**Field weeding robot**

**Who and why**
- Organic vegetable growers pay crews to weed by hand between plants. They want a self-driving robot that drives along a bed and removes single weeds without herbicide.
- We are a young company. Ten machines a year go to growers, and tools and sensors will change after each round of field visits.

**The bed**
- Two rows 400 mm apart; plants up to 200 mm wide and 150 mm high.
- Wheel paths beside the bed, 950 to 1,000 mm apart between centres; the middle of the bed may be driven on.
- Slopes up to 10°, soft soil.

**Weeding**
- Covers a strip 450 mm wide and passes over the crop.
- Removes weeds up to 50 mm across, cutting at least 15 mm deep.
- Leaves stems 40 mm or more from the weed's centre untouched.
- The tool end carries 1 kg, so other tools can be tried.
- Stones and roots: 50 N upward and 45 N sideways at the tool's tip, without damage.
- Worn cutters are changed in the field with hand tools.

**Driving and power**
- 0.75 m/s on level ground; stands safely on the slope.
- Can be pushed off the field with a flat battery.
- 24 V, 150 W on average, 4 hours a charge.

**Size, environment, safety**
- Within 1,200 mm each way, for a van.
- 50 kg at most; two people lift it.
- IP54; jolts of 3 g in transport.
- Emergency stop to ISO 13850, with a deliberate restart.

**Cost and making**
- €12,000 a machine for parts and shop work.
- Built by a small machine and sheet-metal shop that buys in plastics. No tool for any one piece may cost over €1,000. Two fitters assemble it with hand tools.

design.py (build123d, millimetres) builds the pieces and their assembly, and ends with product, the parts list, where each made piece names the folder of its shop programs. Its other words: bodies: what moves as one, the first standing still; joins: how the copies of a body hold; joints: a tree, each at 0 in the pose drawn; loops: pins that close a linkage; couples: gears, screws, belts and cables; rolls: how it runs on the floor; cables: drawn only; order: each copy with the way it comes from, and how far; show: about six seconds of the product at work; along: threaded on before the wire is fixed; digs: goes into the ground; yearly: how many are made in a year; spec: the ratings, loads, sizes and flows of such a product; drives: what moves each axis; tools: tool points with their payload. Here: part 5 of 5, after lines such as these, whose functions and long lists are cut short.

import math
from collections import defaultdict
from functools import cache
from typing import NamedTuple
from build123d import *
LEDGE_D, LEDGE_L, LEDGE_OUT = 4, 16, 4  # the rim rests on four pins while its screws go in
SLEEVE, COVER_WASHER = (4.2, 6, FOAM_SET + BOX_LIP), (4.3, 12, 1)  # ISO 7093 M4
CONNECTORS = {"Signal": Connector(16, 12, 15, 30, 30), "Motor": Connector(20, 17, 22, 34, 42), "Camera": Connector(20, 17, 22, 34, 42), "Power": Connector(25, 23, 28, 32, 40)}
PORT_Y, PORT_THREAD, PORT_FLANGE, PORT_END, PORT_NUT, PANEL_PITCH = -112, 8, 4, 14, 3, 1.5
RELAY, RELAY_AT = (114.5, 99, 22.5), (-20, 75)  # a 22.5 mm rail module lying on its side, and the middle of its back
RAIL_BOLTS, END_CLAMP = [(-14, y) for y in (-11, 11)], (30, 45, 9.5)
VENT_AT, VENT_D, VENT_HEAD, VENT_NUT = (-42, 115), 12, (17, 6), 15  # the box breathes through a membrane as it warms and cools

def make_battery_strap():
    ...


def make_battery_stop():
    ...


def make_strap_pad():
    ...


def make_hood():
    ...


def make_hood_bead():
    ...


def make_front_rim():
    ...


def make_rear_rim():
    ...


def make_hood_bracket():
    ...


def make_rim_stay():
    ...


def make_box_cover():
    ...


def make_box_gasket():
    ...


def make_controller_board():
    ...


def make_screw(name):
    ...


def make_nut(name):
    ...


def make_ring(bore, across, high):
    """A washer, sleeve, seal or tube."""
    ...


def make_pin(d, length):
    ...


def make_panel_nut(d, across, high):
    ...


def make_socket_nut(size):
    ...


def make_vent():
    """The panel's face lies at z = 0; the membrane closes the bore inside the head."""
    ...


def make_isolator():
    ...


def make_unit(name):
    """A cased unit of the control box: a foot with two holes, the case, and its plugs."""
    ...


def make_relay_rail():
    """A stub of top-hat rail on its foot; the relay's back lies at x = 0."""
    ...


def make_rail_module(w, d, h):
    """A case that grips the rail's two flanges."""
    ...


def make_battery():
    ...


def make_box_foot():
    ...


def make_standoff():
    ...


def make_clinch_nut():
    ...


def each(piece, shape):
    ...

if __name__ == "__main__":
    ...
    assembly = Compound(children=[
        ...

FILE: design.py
        *each("Socket nut M20", make_socket_nut(CONNECTORS["Motor"])),  # Socket nut M20
        *each("Socket nut M25", make_socket_nut(CONNECTORS["Power"])),  # Socket nut M25
        *each("Vent", make_vent()),  # Vent
        *each("Vent nut", make_panel_nut(VENT_D, VENT_NUT, PORT_NUT)),  # Vent nut
        *each("Isolator seal", make_ring(22, 36, 1)),  # Isolator seal
        *each("Isolator", make_isolator()),  # Isolator
        *each("Arm driver", make_unit("Arm driver")),  # Arm driver
        *each("Wheel driver", make_unit("Wheel driver")),  # Wheel driver
        *each("Computer", make_unit("Computer")),  # Computer
        *each("Converter", make_unit("Converter")),  # Converter
        *each("Relay rail", make_relay_rail()),  # Relay rail
        *each("Safety relay", make_rail_module(*RELAY)),  # Safety relay
        *each("End clamp", make_rail_module(*END_CLAMP)),  # End clamp
        *each("Precharge resistor", make_unit("Precharge resistor")),  # Precharge resistor
        *each("Contactor", make_unit("Contactor")),  # Contactor
        *each("Fuse", make_unit("Fuse")),  # Fuse
        *each("Unit nut", make_nut("ISO10511 M4")),  # Unit nut
        *each("Standoff", make_standoff()),  # Standoff
        *each("Controller board", make_controller_board()),  # Controller board
        *each("ISO7380 M3x5", make_screw("ISO7380 M3x5")),  # ISO7380 M3x5
        *each("Box foot", make_box_foot()),  # Box foot
        *each("Foot nut", make_nut("ISO7040 M6")),  # Foot nut
        *each("Box gasket", make_box_gasket()),  # Box gasket
        *each("Gasket spacer", make_ring(*SLEEVE)),  # Gasket spacer
        *each("Cover washer", make_ring(*COVER_WASHER)),  # Cover washer
        *each("ISO7380 M4x10", make_screw("ISO7380 M4x10")),  # ISO7380 M4x10
        *each("Box cover", make_box_cover()),  # Box cover
        *each("Battery", make_battery()),  # Battery
        *each("Battery stop", make_battery_stop()),  # Battery stop
        *each("Battery strap", make_battery_strap()),  # Battery strap
        *each("Strap pad", make_strap_pad()),  # Strap pad
        *each("Strap nut", make_nut("ISO7040 M5")),  # Strap nut
        *each("Front rim", make_front_rim()),  # Front rim
        *each("Rear rim", make_rear_rim()),  # Rear rim
        *each("Hood", make_hood()),  # Hood
        *each("Hood bead", make_hood_bead()),  # Hood bead
        *each("Rim stay", make_rim_stay()),  # Rim stay
        *each("Clinch nut", make_clinch_nut()),  # Clinch nut
        *each("Hood bracket", make_hood_bracket()),  # Hood bracket
        *each("Ledge pin", make_pin(LEDGE_D, LEDGE_L)),  # Ledge pin
        *each("ISO10642 M8x25", make_screw("ISO10642 M8x25")),  # ISO10642 M8x25
        *each("ISO7380 M8x12", make_screw("ISO7380 M8x12")),  # ISO7380 M8x12
        *each("ISO7380 M6x10", make_screw("ISO7380 M6x10")),  # ISO7380 M6x10
    ])
